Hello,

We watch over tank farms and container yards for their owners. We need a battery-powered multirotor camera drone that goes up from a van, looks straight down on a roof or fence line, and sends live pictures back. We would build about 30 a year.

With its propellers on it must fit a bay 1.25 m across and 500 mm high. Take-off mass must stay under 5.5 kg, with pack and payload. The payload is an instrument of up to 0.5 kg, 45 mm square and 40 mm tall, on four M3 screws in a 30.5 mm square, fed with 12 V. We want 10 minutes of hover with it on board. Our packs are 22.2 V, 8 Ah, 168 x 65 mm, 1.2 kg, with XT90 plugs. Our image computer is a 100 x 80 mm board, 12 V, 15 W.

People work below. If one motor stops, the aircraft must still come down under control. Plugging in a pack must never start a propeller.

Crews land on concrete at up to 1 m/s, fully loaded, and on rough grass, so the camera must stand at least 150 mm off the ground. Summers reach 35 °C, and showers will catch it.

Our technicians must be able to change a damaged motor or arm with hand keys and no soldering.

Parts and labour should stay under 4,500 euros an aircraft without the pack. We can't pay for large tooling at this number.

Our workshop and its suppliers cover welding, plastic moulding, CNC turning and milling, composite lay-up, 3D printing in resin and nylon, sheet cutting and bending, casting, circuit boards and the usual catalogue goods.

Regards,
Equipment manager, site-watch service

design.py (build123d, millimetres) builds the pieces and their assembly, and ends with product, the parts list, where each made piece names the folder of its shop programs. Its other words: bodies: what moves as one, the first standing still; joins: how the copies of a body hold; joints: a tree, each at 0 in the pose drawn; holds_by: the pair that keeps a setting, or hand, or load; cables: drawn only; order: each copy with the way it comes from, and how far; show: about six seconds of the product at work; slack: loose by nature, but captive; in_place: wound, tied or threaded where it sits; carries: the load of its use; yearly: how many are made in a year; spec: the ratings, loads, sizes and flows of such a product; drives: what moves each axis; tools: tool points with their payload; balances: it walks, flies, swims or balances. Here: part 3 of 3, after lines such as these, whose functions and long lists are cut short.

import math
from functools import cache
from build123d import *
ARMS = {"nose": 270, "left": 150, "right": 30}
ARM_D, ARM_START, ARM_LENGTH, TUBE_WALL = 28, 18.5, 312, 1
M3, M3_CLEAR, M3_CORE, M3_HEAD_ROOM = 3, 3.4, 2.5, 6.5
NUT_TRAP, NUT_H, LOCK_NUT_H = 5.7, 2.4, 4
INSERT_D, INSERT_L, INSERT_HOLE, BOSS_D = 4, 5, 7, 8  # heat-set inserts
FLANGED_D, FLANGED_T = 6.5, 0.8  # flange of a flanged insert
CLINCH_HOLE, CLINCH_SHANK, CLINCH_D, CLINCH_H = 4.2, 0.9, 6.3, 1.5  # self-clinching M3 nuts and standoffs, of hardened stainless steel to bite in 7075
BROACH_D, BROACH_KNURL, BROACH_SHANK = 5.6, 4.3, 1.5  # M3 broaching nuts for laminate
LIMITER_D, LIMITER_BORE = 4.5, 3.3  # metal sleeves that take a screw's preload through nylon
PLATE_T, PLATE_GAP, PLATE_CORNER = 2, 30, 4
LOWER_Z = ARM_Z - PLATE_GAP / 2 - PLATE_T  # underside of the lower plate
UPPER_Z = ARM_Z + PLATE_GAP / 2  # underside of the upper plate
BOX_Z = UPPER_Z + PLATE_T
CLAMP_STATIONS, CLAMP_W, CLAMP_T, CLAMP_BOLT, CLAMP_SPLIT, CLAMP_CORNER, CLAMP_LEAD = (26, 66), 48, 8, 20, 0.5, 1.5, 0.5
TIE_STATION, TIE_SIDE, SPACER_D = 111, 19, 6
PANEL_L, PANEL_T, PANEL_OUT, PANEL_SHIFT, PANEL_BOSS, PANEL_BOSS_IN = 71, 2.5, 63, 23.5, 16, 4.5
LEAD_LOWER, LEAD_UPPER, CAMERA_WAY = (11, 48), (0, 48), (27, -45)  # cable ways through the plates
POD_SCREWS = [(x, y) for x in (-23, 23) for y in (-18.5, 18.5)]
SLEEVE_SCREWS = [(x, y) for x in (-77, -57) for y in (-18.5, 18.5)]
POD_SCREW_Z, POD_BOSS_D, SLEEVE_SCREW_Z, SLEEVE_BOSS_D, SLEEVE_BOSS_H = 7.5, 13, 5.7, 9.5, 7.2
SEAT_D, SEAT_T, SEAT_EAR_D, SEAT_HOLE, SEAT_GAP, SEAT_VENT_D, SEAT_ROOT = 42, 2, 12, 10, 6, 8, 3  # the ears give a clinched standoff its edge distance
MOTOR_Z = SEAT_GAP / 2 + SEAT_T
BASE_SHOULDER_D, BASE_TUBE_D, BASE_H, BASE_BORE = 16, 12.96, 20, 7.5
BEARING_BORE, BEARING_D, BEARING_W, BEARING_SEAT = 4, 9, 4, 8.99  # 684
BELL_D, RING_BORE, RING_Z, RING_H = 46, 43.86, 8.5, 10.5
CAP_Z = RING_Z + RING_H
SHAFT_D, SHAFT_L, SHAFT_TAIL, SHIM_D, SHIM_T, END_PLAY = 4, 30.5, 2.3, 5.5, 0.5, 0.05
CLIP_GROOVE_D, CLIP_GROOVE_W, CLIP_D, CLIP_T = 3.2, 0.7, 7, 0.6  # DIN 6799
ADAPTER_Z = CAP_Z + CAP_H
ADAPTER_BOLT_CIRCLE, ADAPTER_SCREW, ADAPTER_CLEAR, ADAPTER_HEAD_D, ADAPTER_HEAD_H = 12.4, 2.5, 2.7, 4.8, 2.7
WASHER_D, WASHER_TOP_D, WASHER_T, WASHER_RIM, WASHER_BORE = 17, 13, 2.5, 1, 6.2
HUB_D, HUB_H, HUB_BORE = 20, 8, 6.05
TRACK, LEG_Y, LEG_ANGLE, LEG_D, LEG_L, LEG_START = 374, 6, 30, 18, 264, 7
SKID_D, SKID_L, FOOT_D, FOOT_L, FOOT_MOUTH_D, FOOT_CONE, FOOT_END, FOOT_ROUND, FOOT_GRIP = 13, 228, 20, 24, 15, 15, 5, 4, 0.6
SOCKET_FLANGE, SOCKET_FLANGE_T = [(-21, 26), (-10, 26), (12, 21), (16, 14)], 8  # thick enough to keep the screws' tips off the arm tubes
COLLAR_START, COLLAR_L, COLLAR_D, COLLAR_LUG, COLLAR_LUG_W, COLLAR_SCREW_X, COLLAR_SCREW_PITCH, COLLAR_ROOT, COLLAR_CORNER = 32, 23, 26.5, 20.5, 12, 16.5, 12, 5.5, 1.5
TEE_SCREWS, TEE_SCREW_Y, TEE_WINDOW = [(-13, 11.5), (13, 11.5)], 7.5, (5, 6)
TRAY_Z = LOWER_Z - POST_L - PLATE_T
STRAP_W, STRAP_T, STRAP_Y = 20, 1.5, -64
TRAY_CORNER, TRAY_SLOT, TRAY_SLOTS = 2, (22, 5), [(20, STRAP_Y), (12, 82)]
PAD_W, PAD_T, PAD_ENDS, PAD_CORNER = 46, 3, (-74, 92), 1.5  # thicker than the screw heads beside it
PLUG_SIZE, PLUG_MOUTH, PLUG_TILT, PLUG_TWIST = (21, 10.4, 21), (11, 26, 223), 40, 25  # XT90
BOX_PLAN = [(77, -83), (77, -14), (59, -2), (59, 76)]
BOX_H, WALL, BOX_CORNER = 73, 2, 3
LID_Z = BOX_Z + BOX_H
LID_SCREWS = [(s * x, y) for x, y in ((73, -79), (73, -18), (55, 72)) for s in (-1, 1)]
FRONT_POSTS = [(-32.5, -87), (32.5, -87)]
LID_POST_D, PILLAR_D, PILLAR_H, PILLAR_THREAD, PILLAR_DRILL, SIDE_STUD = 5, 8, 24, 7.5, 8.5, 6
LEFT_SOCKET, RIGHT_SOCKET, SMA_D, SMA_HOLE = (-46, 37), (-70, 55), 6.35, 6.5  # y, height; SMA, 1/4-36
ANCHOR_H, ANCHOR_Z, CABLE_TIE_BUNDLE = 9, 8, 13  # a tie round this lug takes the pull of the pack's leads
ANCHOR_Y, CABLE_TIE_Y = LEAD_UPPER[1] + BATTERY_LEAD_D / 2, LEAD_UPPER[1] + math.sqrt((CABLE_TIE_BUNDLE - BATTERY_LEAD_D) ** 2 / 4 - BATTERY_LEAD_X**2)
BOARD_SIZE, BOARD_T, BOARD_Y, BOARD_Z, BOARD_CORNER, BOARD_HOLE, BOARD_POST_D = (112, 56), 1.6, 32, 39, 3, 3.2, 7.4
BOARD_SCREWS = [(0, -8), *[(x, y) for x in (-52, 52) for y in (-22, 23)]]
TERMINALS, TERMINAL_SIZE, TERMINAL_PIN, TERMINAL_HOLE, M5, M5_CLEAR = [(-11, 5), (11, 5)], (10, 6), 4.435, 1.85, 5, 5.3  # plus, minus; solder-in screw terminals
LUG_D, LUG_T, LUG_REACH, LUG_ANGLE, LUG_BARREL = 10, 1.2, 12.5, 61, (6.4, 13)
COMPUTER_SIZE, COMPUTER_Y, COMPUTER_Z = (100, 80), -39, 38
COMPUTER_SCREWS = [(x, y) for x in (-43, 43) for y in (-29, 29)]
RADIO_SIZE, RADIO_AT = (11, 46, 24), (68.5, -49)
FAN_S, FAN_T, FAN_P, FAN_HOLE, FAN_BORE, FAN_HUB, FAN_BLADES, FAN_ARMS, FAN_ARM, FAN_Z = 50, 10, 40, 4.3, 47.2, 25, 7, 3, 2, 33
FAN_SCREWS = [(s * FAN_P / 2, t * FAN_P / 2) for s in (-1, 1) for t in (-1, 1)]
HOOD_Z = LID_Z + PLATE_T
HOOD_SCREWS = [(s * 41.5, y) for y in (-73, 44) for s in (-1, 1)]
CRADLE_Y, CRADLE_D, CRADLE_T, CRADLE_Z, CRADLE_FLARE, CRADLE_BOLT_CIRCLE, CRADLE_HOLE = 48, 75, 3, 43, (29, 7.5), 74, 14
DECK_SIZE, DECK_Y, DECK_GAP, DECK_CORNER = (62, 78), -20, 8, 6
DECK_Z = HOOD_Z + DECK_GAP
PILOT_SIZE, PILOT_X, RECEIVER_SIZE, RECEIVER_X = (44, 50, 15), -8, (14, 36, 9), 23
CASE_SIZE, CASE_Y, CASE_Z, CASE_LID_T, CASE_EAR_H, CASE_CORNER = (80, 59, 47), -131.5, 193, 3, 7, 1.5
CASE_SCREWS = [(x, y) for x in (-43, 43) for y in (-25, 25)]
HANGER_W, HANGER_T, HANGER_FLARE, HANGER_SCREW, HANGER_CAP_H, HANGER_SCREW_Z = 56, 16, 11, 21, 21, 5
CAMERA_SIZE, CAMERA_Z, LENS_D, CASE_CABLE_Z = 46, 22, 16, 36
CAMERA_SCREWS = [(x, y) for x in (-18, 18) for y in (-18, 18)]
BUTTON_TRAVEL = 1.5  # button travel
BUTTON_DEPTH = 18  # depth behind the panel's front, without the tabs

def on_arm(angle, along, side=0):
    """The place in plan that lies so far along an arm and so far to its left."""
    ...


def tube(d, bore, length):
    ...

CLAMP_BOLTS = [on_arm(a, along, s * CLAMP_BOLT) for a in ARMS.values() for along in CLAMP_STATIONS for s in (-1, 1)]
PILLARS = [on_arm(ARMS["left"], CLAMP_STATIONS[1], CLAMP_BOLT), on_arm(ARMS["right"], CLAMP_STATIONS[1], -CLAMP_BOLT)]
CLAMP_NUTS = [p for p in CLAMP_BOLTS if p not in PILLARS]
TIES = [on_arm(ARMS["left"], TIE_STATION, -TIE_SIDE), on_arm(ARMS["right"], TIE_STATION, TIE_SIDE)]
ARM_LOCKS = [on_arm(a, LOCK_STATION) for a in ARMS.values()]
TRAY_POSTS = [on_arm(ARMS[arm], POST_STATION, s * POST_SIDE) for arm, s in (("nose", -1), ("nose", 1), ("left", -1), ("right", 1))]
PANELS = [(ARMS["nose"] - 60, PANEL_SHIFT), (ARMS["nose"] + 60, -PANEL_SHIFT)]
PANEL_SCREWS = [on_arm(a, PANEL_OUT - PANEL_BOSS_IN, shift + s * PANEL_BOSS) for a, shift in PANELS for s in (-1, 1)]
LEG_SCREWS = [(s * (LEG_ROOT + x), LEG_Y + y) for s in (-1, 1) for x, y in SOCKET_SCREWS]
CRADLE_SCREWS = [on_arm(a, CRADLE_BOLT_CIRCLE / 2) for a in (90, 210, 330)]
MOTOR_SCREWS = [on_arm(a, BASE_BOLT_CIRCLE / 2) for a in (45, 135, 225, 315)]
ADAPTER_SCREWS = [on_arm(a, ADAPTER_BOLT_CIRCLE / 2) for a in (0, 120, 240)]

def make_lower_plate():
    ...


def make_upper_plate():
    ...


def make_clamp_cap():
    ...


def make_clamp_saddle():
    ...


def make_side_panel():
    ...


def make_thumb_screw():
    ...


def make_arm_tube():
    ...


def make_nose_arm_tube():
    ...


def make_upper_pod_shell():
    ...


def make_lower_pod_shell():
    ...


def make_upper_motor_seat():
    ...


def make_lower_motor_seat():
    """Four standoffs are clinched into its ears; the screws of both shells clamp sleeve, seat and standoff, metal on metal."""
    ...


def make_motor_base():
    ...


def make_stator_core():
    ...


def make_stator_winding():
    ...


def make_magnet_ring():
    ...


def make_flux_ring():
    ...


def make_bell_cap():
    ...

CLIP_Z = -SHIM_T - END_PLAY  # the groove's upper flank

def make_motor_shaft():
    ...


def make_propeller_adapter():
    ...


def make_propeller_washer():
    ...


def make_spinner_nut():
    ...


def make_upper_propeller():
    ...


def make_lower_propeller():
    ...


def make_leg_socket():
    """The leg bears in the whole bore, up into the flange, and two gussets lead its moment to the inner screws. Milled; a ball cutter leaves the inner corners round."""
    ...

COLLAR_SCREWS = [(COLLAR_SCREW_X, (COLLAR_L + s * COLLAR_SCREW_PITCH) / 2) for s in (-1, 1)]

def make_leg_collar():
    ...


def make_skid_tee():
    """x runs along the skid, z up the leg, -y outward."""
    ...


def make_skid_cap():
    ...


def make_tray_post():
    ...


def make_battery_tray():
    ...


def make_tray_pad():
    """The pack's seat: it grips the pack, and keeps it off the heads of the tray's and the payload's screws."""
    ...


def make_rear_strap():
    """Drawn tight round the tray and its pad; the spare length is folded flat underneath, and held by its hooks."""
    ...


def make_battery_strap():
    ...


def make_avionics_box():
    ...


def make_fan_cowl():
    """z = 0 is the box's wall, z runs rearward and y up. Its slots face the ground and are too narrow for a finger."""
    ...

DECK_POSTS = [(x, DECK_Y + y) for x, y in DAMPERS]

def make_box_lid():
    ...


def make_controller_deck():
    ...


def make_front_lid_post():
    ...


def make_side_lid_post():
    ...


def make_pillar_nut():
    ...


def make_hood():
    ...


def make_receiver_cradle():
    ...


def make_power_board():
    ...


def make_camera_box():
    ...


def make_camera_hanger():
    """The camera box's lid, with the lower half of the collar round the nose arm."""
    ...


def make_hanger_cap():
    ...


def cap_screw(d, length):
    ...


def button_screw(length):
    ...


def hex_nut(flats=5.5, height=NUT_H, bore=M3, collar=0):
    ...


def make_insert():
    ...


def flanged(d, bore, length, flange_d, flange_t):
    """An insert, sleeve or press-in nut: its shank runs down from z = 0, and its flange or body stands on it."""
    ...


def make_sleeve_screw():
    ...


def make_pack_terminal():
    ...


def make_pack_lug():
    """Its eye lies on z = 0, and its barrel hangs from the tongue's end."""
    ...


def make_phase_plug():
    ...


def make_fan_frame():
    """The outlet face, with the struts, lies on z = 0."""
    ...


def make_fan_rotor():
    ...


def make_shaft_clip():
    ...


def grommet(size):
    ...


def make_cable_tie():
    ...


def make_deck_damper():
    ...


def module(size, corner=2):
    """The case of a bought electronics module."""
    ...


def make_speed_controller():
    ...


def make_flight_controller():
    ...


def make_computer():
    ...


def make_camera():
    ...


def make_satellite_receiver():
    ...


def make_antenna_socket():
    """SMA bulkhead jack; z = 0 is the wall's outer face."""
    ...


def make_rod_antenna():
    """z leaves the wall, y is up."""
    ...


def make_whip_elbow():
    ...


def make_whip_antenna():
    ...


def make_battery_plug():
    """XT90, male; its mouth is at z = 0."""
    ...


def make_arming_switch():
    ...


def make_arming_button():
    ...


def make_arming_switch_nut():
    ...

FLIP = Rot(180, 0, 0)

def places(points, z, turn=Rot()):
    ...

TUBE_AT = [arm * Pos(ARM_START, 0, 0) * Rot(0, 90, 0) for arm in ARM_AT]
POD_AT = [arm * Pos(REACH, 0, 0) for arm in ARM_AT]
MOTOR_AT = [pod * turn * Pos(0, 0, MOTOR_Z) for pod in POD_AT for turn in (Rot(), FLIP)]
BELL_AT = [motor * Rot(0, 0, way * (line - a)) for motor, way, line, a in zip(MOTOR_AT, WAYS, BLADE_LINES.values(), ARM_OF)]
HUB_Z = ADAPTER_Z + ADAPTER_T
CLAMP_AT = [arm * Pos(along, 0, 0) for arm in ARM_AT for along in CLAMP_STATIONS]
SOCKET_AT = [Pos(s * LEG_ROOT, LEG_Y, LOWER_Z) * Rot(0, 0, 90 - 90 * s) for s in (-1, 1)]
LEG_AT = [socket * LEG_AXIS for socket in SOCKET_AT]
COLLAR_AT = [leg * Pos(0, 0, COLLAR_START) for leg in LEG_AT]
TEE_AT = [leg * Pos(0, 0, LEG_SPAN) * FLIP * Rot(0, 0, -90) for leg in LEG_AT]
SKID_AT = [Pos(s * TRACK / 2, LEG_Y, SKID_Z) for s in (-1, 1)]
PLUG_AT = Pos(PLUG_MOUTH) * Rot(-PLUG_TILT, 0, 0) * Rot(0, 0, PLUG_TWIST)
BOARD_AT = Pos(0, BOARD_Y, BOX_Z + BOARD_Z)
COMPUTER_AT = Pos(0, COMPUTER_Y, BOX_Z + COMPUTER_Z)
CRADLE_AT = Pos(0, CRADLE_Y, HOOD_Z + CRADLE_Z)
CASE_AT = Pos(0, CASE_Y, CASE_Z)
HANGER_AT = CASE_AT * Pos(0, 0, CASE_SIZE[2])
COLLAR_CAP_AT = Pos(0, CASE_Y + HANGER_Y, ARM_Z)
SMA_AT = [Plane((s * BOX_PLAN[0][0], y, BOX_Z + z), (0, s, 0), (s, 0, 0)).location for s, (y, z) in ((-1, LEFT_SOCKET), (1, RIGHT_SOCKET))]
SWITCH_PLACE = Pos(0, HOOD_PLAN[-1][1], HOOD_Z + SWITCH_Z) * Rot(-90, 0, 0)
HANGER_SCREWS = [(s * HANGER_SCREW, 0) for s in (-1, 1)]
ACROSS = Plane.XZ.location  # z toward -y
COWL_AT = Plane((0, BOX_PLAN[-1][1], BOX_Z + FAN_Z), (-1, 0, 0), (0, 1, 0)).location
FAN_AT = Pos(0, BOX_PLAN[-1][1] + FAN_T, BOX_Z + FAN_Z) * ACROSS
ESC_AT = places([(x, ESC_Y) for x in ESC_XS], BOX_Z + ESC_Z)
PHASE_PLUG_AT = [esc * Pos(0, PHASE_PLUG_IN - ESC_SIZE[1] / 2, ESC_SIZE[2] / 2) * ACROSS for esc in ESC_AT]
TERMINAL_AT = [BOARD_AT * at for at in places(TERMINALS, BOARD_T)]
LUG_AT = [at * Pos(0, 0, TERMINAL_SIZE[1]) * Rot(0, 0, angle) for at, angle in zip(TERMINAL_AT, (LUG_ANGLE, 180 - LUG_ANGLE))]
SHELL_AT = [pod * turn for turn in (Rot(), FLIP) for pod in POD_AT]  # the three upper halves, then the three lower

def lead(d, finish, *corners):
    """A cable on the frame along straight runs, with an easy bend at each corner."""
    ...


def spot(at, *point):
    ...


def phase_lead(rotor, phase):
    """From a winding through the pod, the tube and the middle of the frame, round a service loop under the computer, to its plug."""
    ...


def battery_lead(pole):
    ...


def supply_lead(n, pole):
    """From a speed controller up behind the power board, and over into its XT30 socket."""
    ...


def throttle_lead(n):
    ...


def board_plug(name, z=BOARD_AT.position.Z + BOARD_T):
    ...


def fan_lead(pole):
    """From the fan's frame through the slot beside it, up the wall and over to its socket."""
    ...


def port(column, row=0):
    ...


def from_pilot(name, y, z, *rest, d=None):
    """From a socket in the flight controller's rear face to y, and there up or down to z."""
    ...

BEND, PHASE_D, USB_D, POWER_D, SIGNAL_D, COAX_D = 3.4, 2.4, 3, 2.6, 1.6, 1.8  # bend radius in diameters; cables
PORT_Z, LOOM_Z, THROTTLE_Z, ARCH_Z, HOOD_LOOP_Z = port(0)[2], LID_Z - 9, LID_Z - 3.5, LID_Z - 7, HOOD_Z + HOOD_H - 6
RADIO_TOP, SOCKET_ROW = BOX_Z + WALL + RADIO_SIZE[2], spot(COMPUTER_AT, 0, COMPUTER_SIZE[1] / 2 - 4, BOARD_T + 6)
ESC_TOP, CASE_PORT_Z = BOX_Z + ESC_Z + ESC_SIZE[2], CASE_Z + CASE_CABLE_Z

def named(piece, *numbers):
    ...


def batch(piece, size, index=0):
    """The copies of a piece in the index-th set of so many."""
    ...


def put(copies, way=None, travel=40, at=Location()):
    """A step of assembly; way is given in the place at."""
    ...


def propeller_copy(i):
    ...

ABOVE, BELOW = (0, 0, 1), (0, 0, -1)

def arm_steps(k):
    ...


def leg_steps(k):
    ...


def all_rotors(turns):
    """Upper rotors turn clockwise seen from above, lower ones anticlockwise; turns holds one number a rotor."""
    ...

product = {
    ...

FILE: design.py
    # 22.2 V, 114 A peak: flight pack, XT90 plug, two 10 AWG leads with lugs on the power board's screw terminals; from there an XT30 plug and two 16 AWG leads
    #   to each 40 A speed controller, and an MR30 plug and three 16 AWG phases to its motor (19 A peak). The motors are sensorless and brake electrically.
    # 5 V, 3 A, behind a 2 A fuse and a diode of its own (0.8 A in): flight controller, which feeds the satellite receiver, the control receiver, the data radio
    #   and the arming button's lamp, and sends each speed controller its throttle.
    # 12 V, 3 A, behind a 4 A fuse and a diode of its own (2 A in): computer, which feeds the camera over USB, video transmitter, fan, and a socket with 0.8 A for the payload.
    # Protection: surge diode on the pack; current limit in both converters and each speed controller; the flight controller reads the pack's voltage and lands
    #   at 21 V. The motors' line has no fuse, since one that blew would drop the aircraft.
    # Nothing is soldered in the aircraft. Lugs and MR30 plugs pass the grommets; the phases' service loops let a speed controller be plugged above the box.
    #   The flight controller's looms come up through the lid's window and are plugged while the hood is off; the two from the hood lie in loops under its roof.
    # Stop: the outputs are blocked at every power-up until the arming button is held; its lamp and the buzzer tell the state. The button, the radio's stop command
    #   or a hung main processor has the safety processor cut all six throttles; pulling the plug isolates everything.
    # Heat: about 45 W in hover, against 3 W/K of the fan's 9 m3/h and 0.7 W/K of the walls, warms the box's air by 12 K.
    "cables": [
        *[battery_lead(pole) for pole in (0, 1)],
        *[supply_lead(n, pole) for n in range(6) for pole in (0, 1)],
        *[throttle_lead(n) for n in range(6)],
        *[phase_lead(rotor, phase) for rotor in range(6) for phase in range(3)],
        from_pilot("power", 30, LOOM_Z, board_plug("power", LOOM_Z), board_plug("power"), d=POWER_D),
        from_pilot("radio", 26, LOOM_Z, (-48, -12, LOOM_Z), (-RADIO_AT[0], RADIO_AT[1] + 17, LOOM_Z), (-RADIO_AT[0], RADIO_AT[1] + 17, RADIO_TOP)),
        from_pilot("computer", 26, LOOM_Z, (-10, SOCKET_ROW.Y, LOOM_Z), (-10, SOCKET_ROW.Y, SOCKET_ROW.Z)),
        from_pilot("satellite", 14, HOOD_LOOP_Z, (-11, -30, HOOD_LOOP_Z), (-25, -30, HOOD_LOOP_Z), (-25, 22, HOOD_LOOP_Z), (0, CRADLE_Y, HOOD_LOOP_Z), spot(CRADLE_AT, 0, 0, CRADLE_T)),
        from_pilot("switch", 14, HOOD_LOOP_Z, (4, -30, HOOD_LOOP_Z), (18, -30, HOOD_LOOP_Z), (18, 10, HOOD_LOOP_Z), spot(SWITCH_PLACE, 0, 0, -36), spot(SWITCH_PLACE, 0, 0, -BUTTON_DEPTH)),
        lead(SIGNAL_D, "black rubber", port(5), (port(5)[0], 18, PORT_Z), (RECEIVER_X, 18, PORT_Z), (RECEIVER_X, DECK_Y + RECEIVER_SIZE[1] / 2, PORT_Z)),
        *[fan_lead(pole) for pole in (0, 1)],
        lead(POWER_D, "red rubber", board_plug("computer"), board_plug("computer", LOOM_Z), (30, SOCKET_ROW.Y, LOOM_Z), (30, SOCKET_ROW.Y, SOCKET_ROW.Z)),
        lead(POWER_D, "red rubber", board_plug("video"), board_plug("video", LOOM_Z - 4), (48, -12, LOOM_Z - 4), (RADIO_AT[0], RADIO_AT[1] + 17, LOOM_Z - 4), (RADIO_AT[0], RADIO_AT[1] + 17, RADIO_TOP)),
        lead(SIGNAL_D, "yellow rubber", (22, SOCKET_ROW.Y, SOCKET_ROW.Z), (22, SOCKET_ROW.Y, LOOM_Z - 8), (42, -18, LOOM_Z - 8), (RADIO_AT[0], RADIO_AT[1] + 7, LOOM_Z - 8), (RADIO_AT[0], RADIO_AT[1] + 7, RADIO_TOP)),
        lead(USB_D, "black rubber", (*CAMERA_WAY, BOX_Z + COMPUTER_Z - 5), (*CAMERA_WAY, CASE_PORT_Z), (CAMERA_WAY[0], CASE_Y, CASE_PORT_Z), (13, CASE_Y, CASE_PORT_Z)),
        # the payload's 12 V: past the computer's edge, through the camera cable's grommets and down to the tray
        lead(POWER_D, "red rubber", board_plug("payload"), board_plug("payload", LOOM_Z - 13), (54, 24, LOOM_Z - 13), (54, -16, LOOM_Z - 13), (54, -16, BOX_Z + 11),
             (CAMERA_WAY[0] - 1, CAMERA_WAY[1] + 4, BOX_Z + 11), (CAMERA_WAY[0] - 1, CAMERA_WAY[1] + 4, TRAY_Z + PLATE_T)),
        *[lead(COAX_D, "#b08860 plastic", spot(at, 0, 0, -9), spot(at, 0, 0, -22), (s * (BOX_PLAN[0][0] - 22), y, BOX_Z + 10), (s * (RADIO_AT[0] - RADIO_SIZE[0] / 2), y, BOX_Z + 10))
          for at, s, y in zip(SMA_AT, (-1, 1), (LEFT_SOCKET[0], RIGHT_SOCKET[0] + 6))],
    ],
    "order": [
        put("Lower plate-1"), put(batch("Socket nut", 8), ABOVE, 10), put(["Camera grommet-1", "Battery grommet-1"], ABOVE, 10),
        put(batch("Clamp saddle", 6), ABOVE, 20), put(batch("Clamp bolt", 12), BELOW, 45),
        *[step for k in range(2) for step in (
            {"group": f"panel {k + 1}", "steps": [put(f"Side panel-{k + 1}"), put(batch("Panel insert", 2, k), BELOW, 10), put(batch("Panel insert", 2, k + 2), ABOVE, 10)]}, put(f"@panel {k + 1}", ABOVE, 50))],
        put(batch("Panel screw, thread lock", 4), BELOW, 15),
        put(batch("Tray post", 4), BELOW, 15), put(batch("Tray screw, thread lock", 4), ABOVE, 45),
        *[step for k in range(3) for step in (*arm_steps(k), put(f"@arm {k + 1}", ABOVE, 45))],
        put(batch("Arm lock screw, thread lock", 3), BELOW, 15), put(batch("Clamp cap", 6), ABOVE, 30), put(batch("Tie spacer", 2), ABOVE, 35), put(batch("Thumb screw", 2), BELOW, 15),
        {"group": "top plate", "steps": [put("Upper plate-1"), put(["Camera grommet-2", "Battery grommet-2", "Phase grommet-1"], ABOVE, 10), put(batch("Front lid post", 2), ABOVE, 10),
                                         put(batch("Post screw, thread lock", 2), BELOW, 15)]},
        put("@top plate", ABOVE, 20), put(batch("Clamp nut", 10) + batch("Pillar nut", 2), ABOVE, 15), put(batch("Side lid post", 2), ABOVE, 15),
        put(batch("Tie screw, thread lock", 2), ABOVE, 15),
        *leg_steps(0), *leg_steps(1),
        {"group": "tray", "steps": [put("Battery tray-1"), put("Tray pad-1", BELOW, 10)]}, put("@tray", BELOW, 60),
        put(named("Tray screw, thread lock", 5, 6) + batch("Front tray screw, thread lock", 2), BELOW, 15),
        *[{"put": [strap], "in_place": "threaded"} for strap in ("Battery strap-1", "Rear strap-1")], put("Battery plug-1", BELOW, 30, PLUG_AT * Rot(PLUG_TILT - 90, 0, 0)),
        {"group": "box", "steps": [
            put("Avionics box-1"), put(batch("Box insert", 15), ABOVE, 50), put(batch("Fan insert", 4), ABOVE, 15, COWL_AT), put(["Data radio-1", "Video transmitter-1"], ABOVE, 80),
            *[step for n, at in enumerate(SMA_AT, 1) for step in (put(f"Antenna socket-{n}", BELOW, 14, at), put(f"Antenna socket nut-{n}", ABOVE, 15, at))],
            put(["Fan frame-1", "Fan rotor-1"], ABOVE, 20, COWL_AT), put("Fan cowl-1", ABOVE, 20, COWL_AT), put(batch("Fan screw, thread lock", 4), ABOVE, 40, COWL_AT)]},
        put("@box", ABOVE, 80), put(batch("Box screw, thread lock", 4), ABOVE, 80), {"put": ["Cable tie-1"], "in_place": "tied"},
        *[step for n in range(1, 7) for step in (
            {"group": f"controller {n}", "steps": [put(f"Speed controller-{n}"), put(f"Phase plug-{n}", (0, -1, 0), 10)]}, put(f"@controller {n}", ABOVE, 80))],
        {"group": "board", "steps": [put("Power board-1"), put(batch("Pack terminal", 2), ABOVE, 10)]},
        put("@board", ABOVE, 40), put(batch("Board screw, thread lock", 5), ABOVE, 40), put(batch("Pack lug", 2), ABOVE, 45), put(batch("Terminal screw, thread lock", 2), ABOVE, 35),
        put("Computer-1", ABOVE, 50), put(batch("Computer screw, thread lock", 4), ABOVE, 45),
        {"group": "lid", "steps": [
            put("Box lid-1"), put(batch("Hood nut", 4), BELOW, 10), put(batch("Deck damper", 4), ABOVE, 15), put("Controller deck-1", ABOVE, 15),
            put(["Flight controller-1", "Control receiver-1"], ABOVE, 15)]},
        put("@lid", ABOVE, 20), put(batch("Lid screw, thread lock", 6) + named("Post screw, thread lock", 3, 4, 5, 6), ABOVE, 20),
        {"group": "hood", "steps": [
            put("Hood-1"), put(["Arming switch-1", "Arming button-1"], (0, 1, 0), 30), {"put": ["Arming switch nut-1"], "path": [[0, -25, 0], [0, 0, -30]]},
            put(batch("Hood insert", 3), ABOVE, 10), put("Receiver cradle-1", ABOVE, 10), put(batch("Cradle screw, thread lock", 3), ABOVE, 25), put("Satellite receiver-1", ABOVE, 20)]},
        put("@hood", ABOVE, 40), put(batch("Hood screw, thread lock", 4), ABOVE, 65),
        put("Rod antenna-1", ABOVE, 15, SMA_AT[0]), put(["Whip elbow-1", "Whip antenna-1"], ABOVE, 15, SMA_AT[1]),
        {"group": "camera box", "steps": [
            put("Camera box-1"), put("Camera box grommet-1", (0, 1, 0), 10), put(batch("Camera box insert", 8), ABOVE, 35), put("Camera-1", ABOVE, 50), put(batch("Camera screw, thread lock", 4), ABOVE, 35),
            put("Camera hanger-1", ABOVE, 10), put(batch("Camera box screw, thread lock", 4), ABOVE, 35), put(batch("Hanger insert", 2), ABOVE, 10)]},
        put("@camera box", BELOW, 30), put("Hanger cap-1", ABOVE, 25), put(batch("Hanger screw, thread lock", 2), ABOVE, 30),
        *[put(copy, ABOVE, 25, MOTOR_AT[i]) for i in range(6) for copy in (propeller_copy(i), f"Propeller washer-{i + 1}", f"Spinner nut-{i + 1}")],
    ],
    "show": [{"move": {"arming": BUTTON_TRAVEL}, "seconds": 0.3}, {"move": {"arming": 0}, "seconds": 0.2},
             *[{"move": all_rotors(turns), "seconds": 1.4, "steady": True} for turns in ((1, 1, 1, 1, 1, 1), (4, 4, 4, 4, 4, 4), (6, 6, 8, 8, 8, 8), (10, 8, 12, 10, 12, 10))]],
    "spec": {"grams": 3380, "volts": 22.2, "watts": 600, "use": "outdoor", "rpm": 7000,
             # a touchdown at 1 m/s with pack and payload presses the frame on its skids for a moment, with 265 N on each
             "loads": [{"on": "Lower plate-1", "newtons": 2 * 265, "way": [0, 0, -1], "at": [*on_arm(ARMS["nose"], CLAMP_STATIONS[0]), LOWER_Z + PLATE_T]}]},
}

if __name__ == "__main__":
    cap, saddle, arm_tube, upper_seat, lower_seat = make_clamp_cap(), make_clamp_saddle(), make_arm_tube(), make_upper_motor_seat(), make_lower_motor_seat()
    upper_shell, lower_shell, panel, thumb_screw = make_upper_pod_shell(), make_lower_pod_shell(), make_side_panel(), make_thumb_screw()
    base, core, winding, magnets, ring = make_motor_base(), make_stator_core(), make_stator_winding(), make_magnet_ring(), make_flux_ring()
    bell_cap, shaft, adapter, washer, spinner = make_bell_cap(), make_motor_shaft(), make_propeller_adapter(), make_propeller_washer(), make_spinner_nut()
    upper_prop, lower_prop, clip = make_upper_propeller(), make_lower_propeller(), make_shaft_clip()
    socket, collar, tee, skid_cap, tray_post = make_leg_socket(), make_leg_collar(), make_skid_tee(), make_skid_cap(), make_tray_post()
    front_post, side_post, pillar, esc, damper, jack = make_front_lid_post(), make_side_lid_post(), make_pillar_nut(), make_speed_controller(), make_deck_damper(), make_antenna_socket()
    leg, skid = tube(LEG_D, LEG_D - 2 * TUBE_WALL, LEG_L), tube(SKID_D, SKID_D - 2 * TUBE_WALL, SKID_L)
    outer_ring, inner_ring, shim = tube(BEARING_D, 5.9, BEARING_W), tube(5.6, BEARING_BORE, BEARING_W), tube(SHIM_D, SHAFT_D + 0.05, SHIM_T)
    standoff, tie_spacer, pod_limiter = tube(CLINCH_HOLE, M3, SEAT_T + SEAT_GAP), tube(SPACER_D, M3, PLATE_GAP), tube(LIMITER_D, LIMITER_BORE, POD_SCREW_Z - MOTOR_Z)
    insert, sleeve_insert, sleeve_screw = make_insert(), flanged(INSERT_D, M3, INSERT_L, FLANGED_D, FLANGED_T), make_sleeve_screw()
    clinch_nut, broaching_nut = flanged(CLINCH_HOLE, M3, CLINCH_SHANK, CLINCH_D, CLINCH_H), flanged(BROACH_KNURL, M3, BROACH_SHANK, BROACH_D, CLINCH_H)
    terminal, lug, phase_plug = make_pack_terminal(), make_pack_lug(), make_phase_plug()
    assembly = Compound(children=[
        Pos(0, 0, LOWER_Z) * make_lower_plate(),  # Lower plate-1
        Pos(0, 0, UPPER_Z) * make_upper_plate(),  # Upper plate-1
        *[at * Rot(0, 90, 0) * Rot(0, 0, -90) * saddle for at in CLAMP_AT],  # Clamp saddle
        *[at * Rot(0, 90, 0) * Rot(0, 0, 90) * cap for at in CLAMP_AT],  # Clamp cap
        *[at * cap_screw(M3, 40) for at in places(CLAMP_BOLTS, LOWER_Z, FLIP)],  # Clamp bolt
        *[at * hex_nut(collar=LOCK_NUT_H) for at in places(CLAMP_NUTS, BOX_Z)],  # Clamp nut
        *[at * button_screw(6) for at in places(ARM_LOCKS, LOWER_Z, FLIP)],  # Arm lock screw, thread lock
        *[at * tie_spacer for at in places(TIES, LOWER_Z + PLATE_T)],  # Tie spacer
        *[at * button_screw(8) for at in places(TIES, BOX_Z)],  # Tie screw, thread lock
        *[at * thumb_screw for at in places(TIES, LOWER_Z, FLIP)],  # Thumb screw
        *[Rot(0, 0, a) * Pos(PANEL_OUT, shift, LOWER_Z + PLATE_T) * panel for a, shift in PANELS],  # Side panel
        *[at * insert for at in places(PANEL_SCREWS, LOWER_Z + PLATE_T, FLIP) + places(PANEL_SCREWS, UPPER_Z)],  # Panel insert
        *[at * button_screw(6) for at in places(PANEL_SCREWS, LOWER_Z, FLIP)],  # Panel screw, thread lock
        *[at * grommet("small") for z in (LOWER_Z, UPPER_Z) for at in places([CAMERA_WAY], z)],  # Camera grommet

        *[Pos(*way, z) * grommet("middle") for way, z in ((LEAD_LOWER, LOWER_Z), (LEAD_UPPER, UPPER_Z))],  # Battery grommet
        Pos(0, 0, UPPER_Z) * grommet("large"),  # Phase grommet-1
        TUBE_AT[0] * make_nose_arm_tube(),  # Nose arm tube-1
        *[at * arm_tube for at in TUBE_AT[1:]],  # Arm tube
        *[pod * upper_shell for pod in POD_AT],  # Upper pod shell
        *[pod * FLIP * lower_shell for pod in POD_AT],  # Lower pod shell
        *[pod * at * standoff for pod in POD_AT for at in places(POD_SCREWS, -MOTOR_Z)],  # Seat standoff
        *[shell * at * pod_limiter for shell in SHELL_AT for at in places(POD_SCREWS, MOTOR_Z)],  # Pod limiter
        *[shell * at * button_screw(8) for shell in SHELL_AT[:3] for at in places(POD_SCREWS, POD_SCREW_Z)],  # Pod screw, thread lock
        *[shell * at * button_screw(6) for shell in SHELL_AT[3:] for at in places(POD_SCREWS, POD_SCREW_Z)],  # Lower pod screw, thread lock
        *[shell * at * sleeve_screw for shell in SHELL_AT[:3] for at in places(SLEEVE_SCREWS, SLEEVE_SCREW_Z)],  # Sleeve screw, thread lock
        *[shell * at * sleeve_insert for shell in SHELL_AT[3:] for at in places(SLEEVE_SCREWS, SLEEVE_SCREW_Z)],  # Sleeve insert
        *[motor * Pos(0, 0, -SEAT_T) * upper_seat for motor in MOTOR_AT[0::2]],  # Upper motor seat
        *[motor * Pos(0, 0, -SEAT_T) * lower_seat for motor in MOTOR_AT[1::2]],  # Lower motor seat
        *[motor * at * button_screw(6) for motor in MOTOR_AT for at in places(MOTOR_SCREWS, -SEAT_T, FLIP)],  # Motor screw, thread lock
        *[motor * base for motor in MOTOR_AT],  # Motor base
        *[motor * core for motor in MOTOR_AT],  # Stator core
        *[motor * winding for motor in MOTOR_AT],  # Stator winding
        *[motor * Pos(0, 0, z) * outer_ring for motor in MOTOR_AT for z in (0, BASE_H - BEARING_W)],  # Bearing outer ring
        *[bell * Pos(0, 0, z) * inner_ring for bell in BELL_AT for z in (0, BASE_H - BEARING_W)],  # Bearing inner ring
        *[bell * Pos(0, 0, z) * shim for bell in BELL_AT for z in (-SHIM_T, BASE_H)],  # Shaft shim
        *[bell * Pos(0, 0, CLIP_Z - CLIP_GROOVE_W) * clip for bell in BELL_AT],  # Shaft clip
        *[bell * shaft for bell in BELL_AT],  # Motor shaft
        *[bell * magnets for bell in BELL_AT],  # Rotor magnets
        *[bell * Pos(0, 0, RING_Z) * ring for bell in BELL_AT],  # Flux ring
        *[bell * Pos(0, 0, CAP_Z) * bell_cap for bell in BELL_AT],  # Bell cap
        *[bell * Pos(0, 0, ADAPTER_Z) * adapter for bell in BELL_AT],  # Propeller adapter
        *[bell * at * cap_screw(ADAPTER_SCREW, 8) for bell in BELL_AT for at in places(ADAPTER_SCREWS, HUB_Z - ADAPTER_HEAD_H)],  # Adapter screw, thread lock
        *[bell * Pos(0, 0, HUB_Z) * upper_prop for bell in BELL_AT[0::2]],  # Upper propeller
        *[bell * Pos(0, 0, HUB_Z + HUB_H) * FLIP * lower_prop for bell in BELL_AT[1::2]],  # Lower propeller
        *[bell * Pos(0, 0, HUB_Z + HUB_H) * washer for bell in BELL_AT],  # Propeller washer
        *[bell * Pos(0, 0, HUB_Z + HUB_H + WASHER_T) * spinner for bell in BELL_AT],  # Spinner nut
        *[at * socket for at in SOCKET_AT],  # Leg socket
        *[at * clinch_nut for at in places(LEG_SCREWS, LOWER_Z + PLATE_T)],  # Socket nut
        *[at * cap_screw(M3, 12) for at in places(LEG_SCREWS, LOWER_Z - SOCKET_FLANGE_T, FLIP)],  # Socket screw, thread lock
        *[at * collar for at in COLLAR_AT],  # Leg collar
        *[at * ACROSS * hole * cap_screw(M3, 10) for at in COLLAR_AT for hole in places(COLLAR_SCREWS, COLLAR_LUG_W / 2 - 1)],  # Collar screw, thread lock
        *[at * Pos(0, 0, LEG_START) * leg for at in LEG_AT],  # Leg tube
        *[at * tee for at in TEE_AT],  # Skid tee
        *[at * ACROSS * hole * button_screw(18) for at in TEE_AT for hole in places(TEE_SCREWS, TEE_SCREW_Y)],  # Tee screw, thread lock
        *[at * ACROSS * hole * hex_nut() for at in TEE_AT for hole in places(TEE_SCREWS, -TEE_SCREW_Y, FLIP * Rot(0, 0, 90))],  # Tee nut
        *[at * ACROSS * Pos(0, 0, -SKID_L / 2) * skid for at in SKID_AT],  # Skid tube
        *[at * Rot(s * 90, 0, 0) * Pos(0, 0, -SKID_L / 2 - FOOT_END) * skid_cap for at in SKID_AT for s in (-1, 1)],  # Skid cap
        *[at * tray_post for at in places(TRAY_POSTS, TRAY_Z + PLATE_T)],  # Tray post
        *[at * cap_screw(M3, 6) for at in places(TRAY_POSTS, LOWER_Z + PLATE_T) + places(TRAY_POSTS[2:], TRAY_Z, FLIP)],  # Tray screw, thread lock
        *[at * button_screw(6) for at in places(TRAY_POSTS[:2], TRAY_Z, FLIP)],  # Front tray screw, thread lock
        Pos(0, 0, TRAY_Z) * make_battery_tray(),  # Battery tray-1
        Pos(0, STRAP_Y, TRAY_Z) * make_battery_strap(),  # Battery strap-1
        Pos(0, 0, TRAY_Z - PAD_T) * make_tray_pad(),  # Tray pad-1
        Pos(0, TRAY_SLOTS[1][1], TRAY_Z + (PLATE_T - PAD_T) / 2) * make_rear_strap(),  # Rear strap-1
        PLUG_AT * make_battery_plug(),  # Battery plug-1
        Pos(0, 0, BOX_Z) * make_avionics_box(),  # Avionics box-1
        *[at * cap_screw(M3, 8) for at in places(PANEL_SCREWS, BOX_Z + WALL)],  # Box screw, thread lock
        *[at * insert for at in places(LID_SCREWS, LID_Z) + [BOARD_AT * p for p in places(BOARD_SCREWS, 0)] + [COMPUTER_AT * p for p in places(COMPUTER_SCREWS, 0)]],  # Box insert
        *[COWL_AT * at * insert for at in places(FAN_SCREWS, 0)],  # Fan insert
        FAN_AT * make_fan_frame(),  # Fan frame-1
        FAN_AT * make_fan_rotor(),  # Fan rotor-1
        COWL_AT * make_fan_cowl(),  # Fan cowl-1
        *[COWL_AT * at * cap_screw(M3, 16) for at in places(FAN_SCREWS, FAN_T + WALL)],  # Fan screw, thread lock
        *[at * esc for at in ESC_AT],  # Speed controller
        *[at * phase_plug for at in PHASE_PLUG_AT],  # Phase plug
        Pos(0, CABLE_TIE_Y, BOX_Z + ANCHOR_Z) * Rot(0, 0, 135) * Rot(90, 0, 0) * make_cable_tie(),  # Cable tie-1
        BOARD_AT * make_power_board(),  # Power board-1
        *[BOARD_AT * at * cap_screw(M3, 6) for at in places(BOARD_SCREWS, BOARD_T)],  # Board screw, thread lock
        *[at * terminal for at in TERMINAL_AT],  # Pack terminal
        *[at * lug for at in LUG_AT],  # Pack lug
        *[at * Pos(0, 0, LUG_T) * cap_screw(M5, 6) for at in LUG_AT],  # Terminal screw, thread lock
        COMPUTER_AT * make_computer(),  # Computer-1
        *[COMPUTER_AT * at * cap_screw(M3, 6) for at in places(COMPUTER_SCREWS, BOARD_T)],  # Computer screw, thread lock
        Pos(-RADIO_AT[0], RADIO_AT[1], BOX_Z + WALL) * module(RADIO_SIZE),  # Data radio-1
        Pos(*RADIO_AT, BOX_Z + WALL) * module(RADIO_SIZE),  # Video transmitter-1
        *[at * jack for at in SMA_AT],  # Antenna socket
        *[at * hex_nut(8, 2.5, SMA_D) for at in SMA_AT],  # Antenna socket nut
        SMA_AT[0] * make_rod_antenna(),  # Rod antenna-1
        SMA_AT[1] * make_whip_elbow(),  # Whip elbow-1
        SMA_AT[1] * make_whip_antenna(),  # Whip antenna-1
        SWITCH_PLACE * make_arming_switch(),  # Arming switch-1
        SWITCH_PLACE * make_arming_button(),  # Arming button-1
        SWITCH_PLACE * make_arming_switch_nut(),  # Arming switch nut-1
        *[at * front_post for at in places(FRONT_POSTS, BOX_Z)],  # Front lid post
        *[at * pillar for at in places(PILLARS, BOX_Z)],  # Pillar nut
        *[at * side_post for at in places(PILLARS, BOX_Z + PILLAR_H)],  # Side lid post
        *[at * cap_screw(M3, 6) for at in places(FRONT_POSTS, UPPER_Z, FLIP) + places(FRONT_POSTS + PILLARS, HOOD_Z)],  # Post screw, thread lock
        Pos(0, 0, LID_Z) * make_box_lid(),  # Box lid-1
        *[at * cap_screw(M3, 6) for at in places(LID_SCREWS, HOOD_Z)],  # Lid screw, thread lock
        *[at * damper for at in places(DECK_POSTS, HOOD_Z + DECK_GAP / 2)],  # Deck damper
        Pos(0, DECK_Y, DECK_Z) * make_controller_deck(),  # Controller deck-1
        Pos(PILOT_X, DECK_Y, DECK_Z + PLATE_T) * make_flight_controller(),  # Flight controller-1
        Pos(RECEIVER_X, DECK_Y, DECK_Z + PLATE_T) * module(RECEIVER_SIZE),  # Control receiver-1
        Pos(0, 0, HOOD_Z) * make_hood(),  # Hood-1
        *[at * cap_screw(M3, 6) for at in places(HOOD_SCREWS, HOOD_Z + WALL)],  # Hood screw, thread lock
        *[at * broaching_nut for at in places(HOOD_SCREWS, LID_Z, FLIP)],  # Hood nut
        *[CRADLE_AT * at * insert for at in places(CRADLE_SCREWS, 0)],  # Hood insert
        CRADLE_AT * make_receiver_cradle(),  # Receiver cradle-1
        *[CRADLE_AT * at * cap_screw(M3, 8) for at in places(CRADLE_SCREWS, CRADLE_T)],  # Cradle screw, thread lock
        CRADLE_AT * Pos(0, 0, CRADLE_T) * make_satellite_receiver(),  # Satellite receiver-1
        CASE_AT * make_camera_box(),  # Camera box-1
        *[CASE_AT * at * insert for at in places(CASE_SCREWS, CASE_SIZE[2]) + places(CAMERA_SCREWS, CAMERA_Z)],  # Camera box insert
        CASE_AT * Pos(CAMERA_WAY[0], CASE_SIZE[1] / 2, CASE_CABLE_Z) * ACROSS * grommet("tiny"),  # Camera box grommet-1
        CASE_AT * Pos(0, 0, CAMERA_Z) * make_camera(),  # Camera-1
        *[CASE_AT * at * cap_screw(M3, 6) for at in places(CAMERA_SCREWS, CAMERA_Z + BOARD_T)],  # Camera screw, thread lock
        HANGER_AT * make_camera_hanger(),  # Camera hanger-1
        *[HANGER_AT * at * button_screw(8) for at in places(CASE_SCREWS, CASE_LID_T)],  # Camera box screw, thread lock
        *[COLLAR_CAP_AT * at * insert for at in places(HANGER_SCREWS, -CLAMP_SPLIT / 2)],  # Hanger insert
        COLLAR_CAP_AT * make_hanger_cap(),  # Hanger cap-1
        *[COLLAR_CAP_AT * at * cap_screw(M3, 10) for at in places(HANGER_SCREWS, HANGER_SCREW_Z)],  # Hanger screw, thread lock
    ])
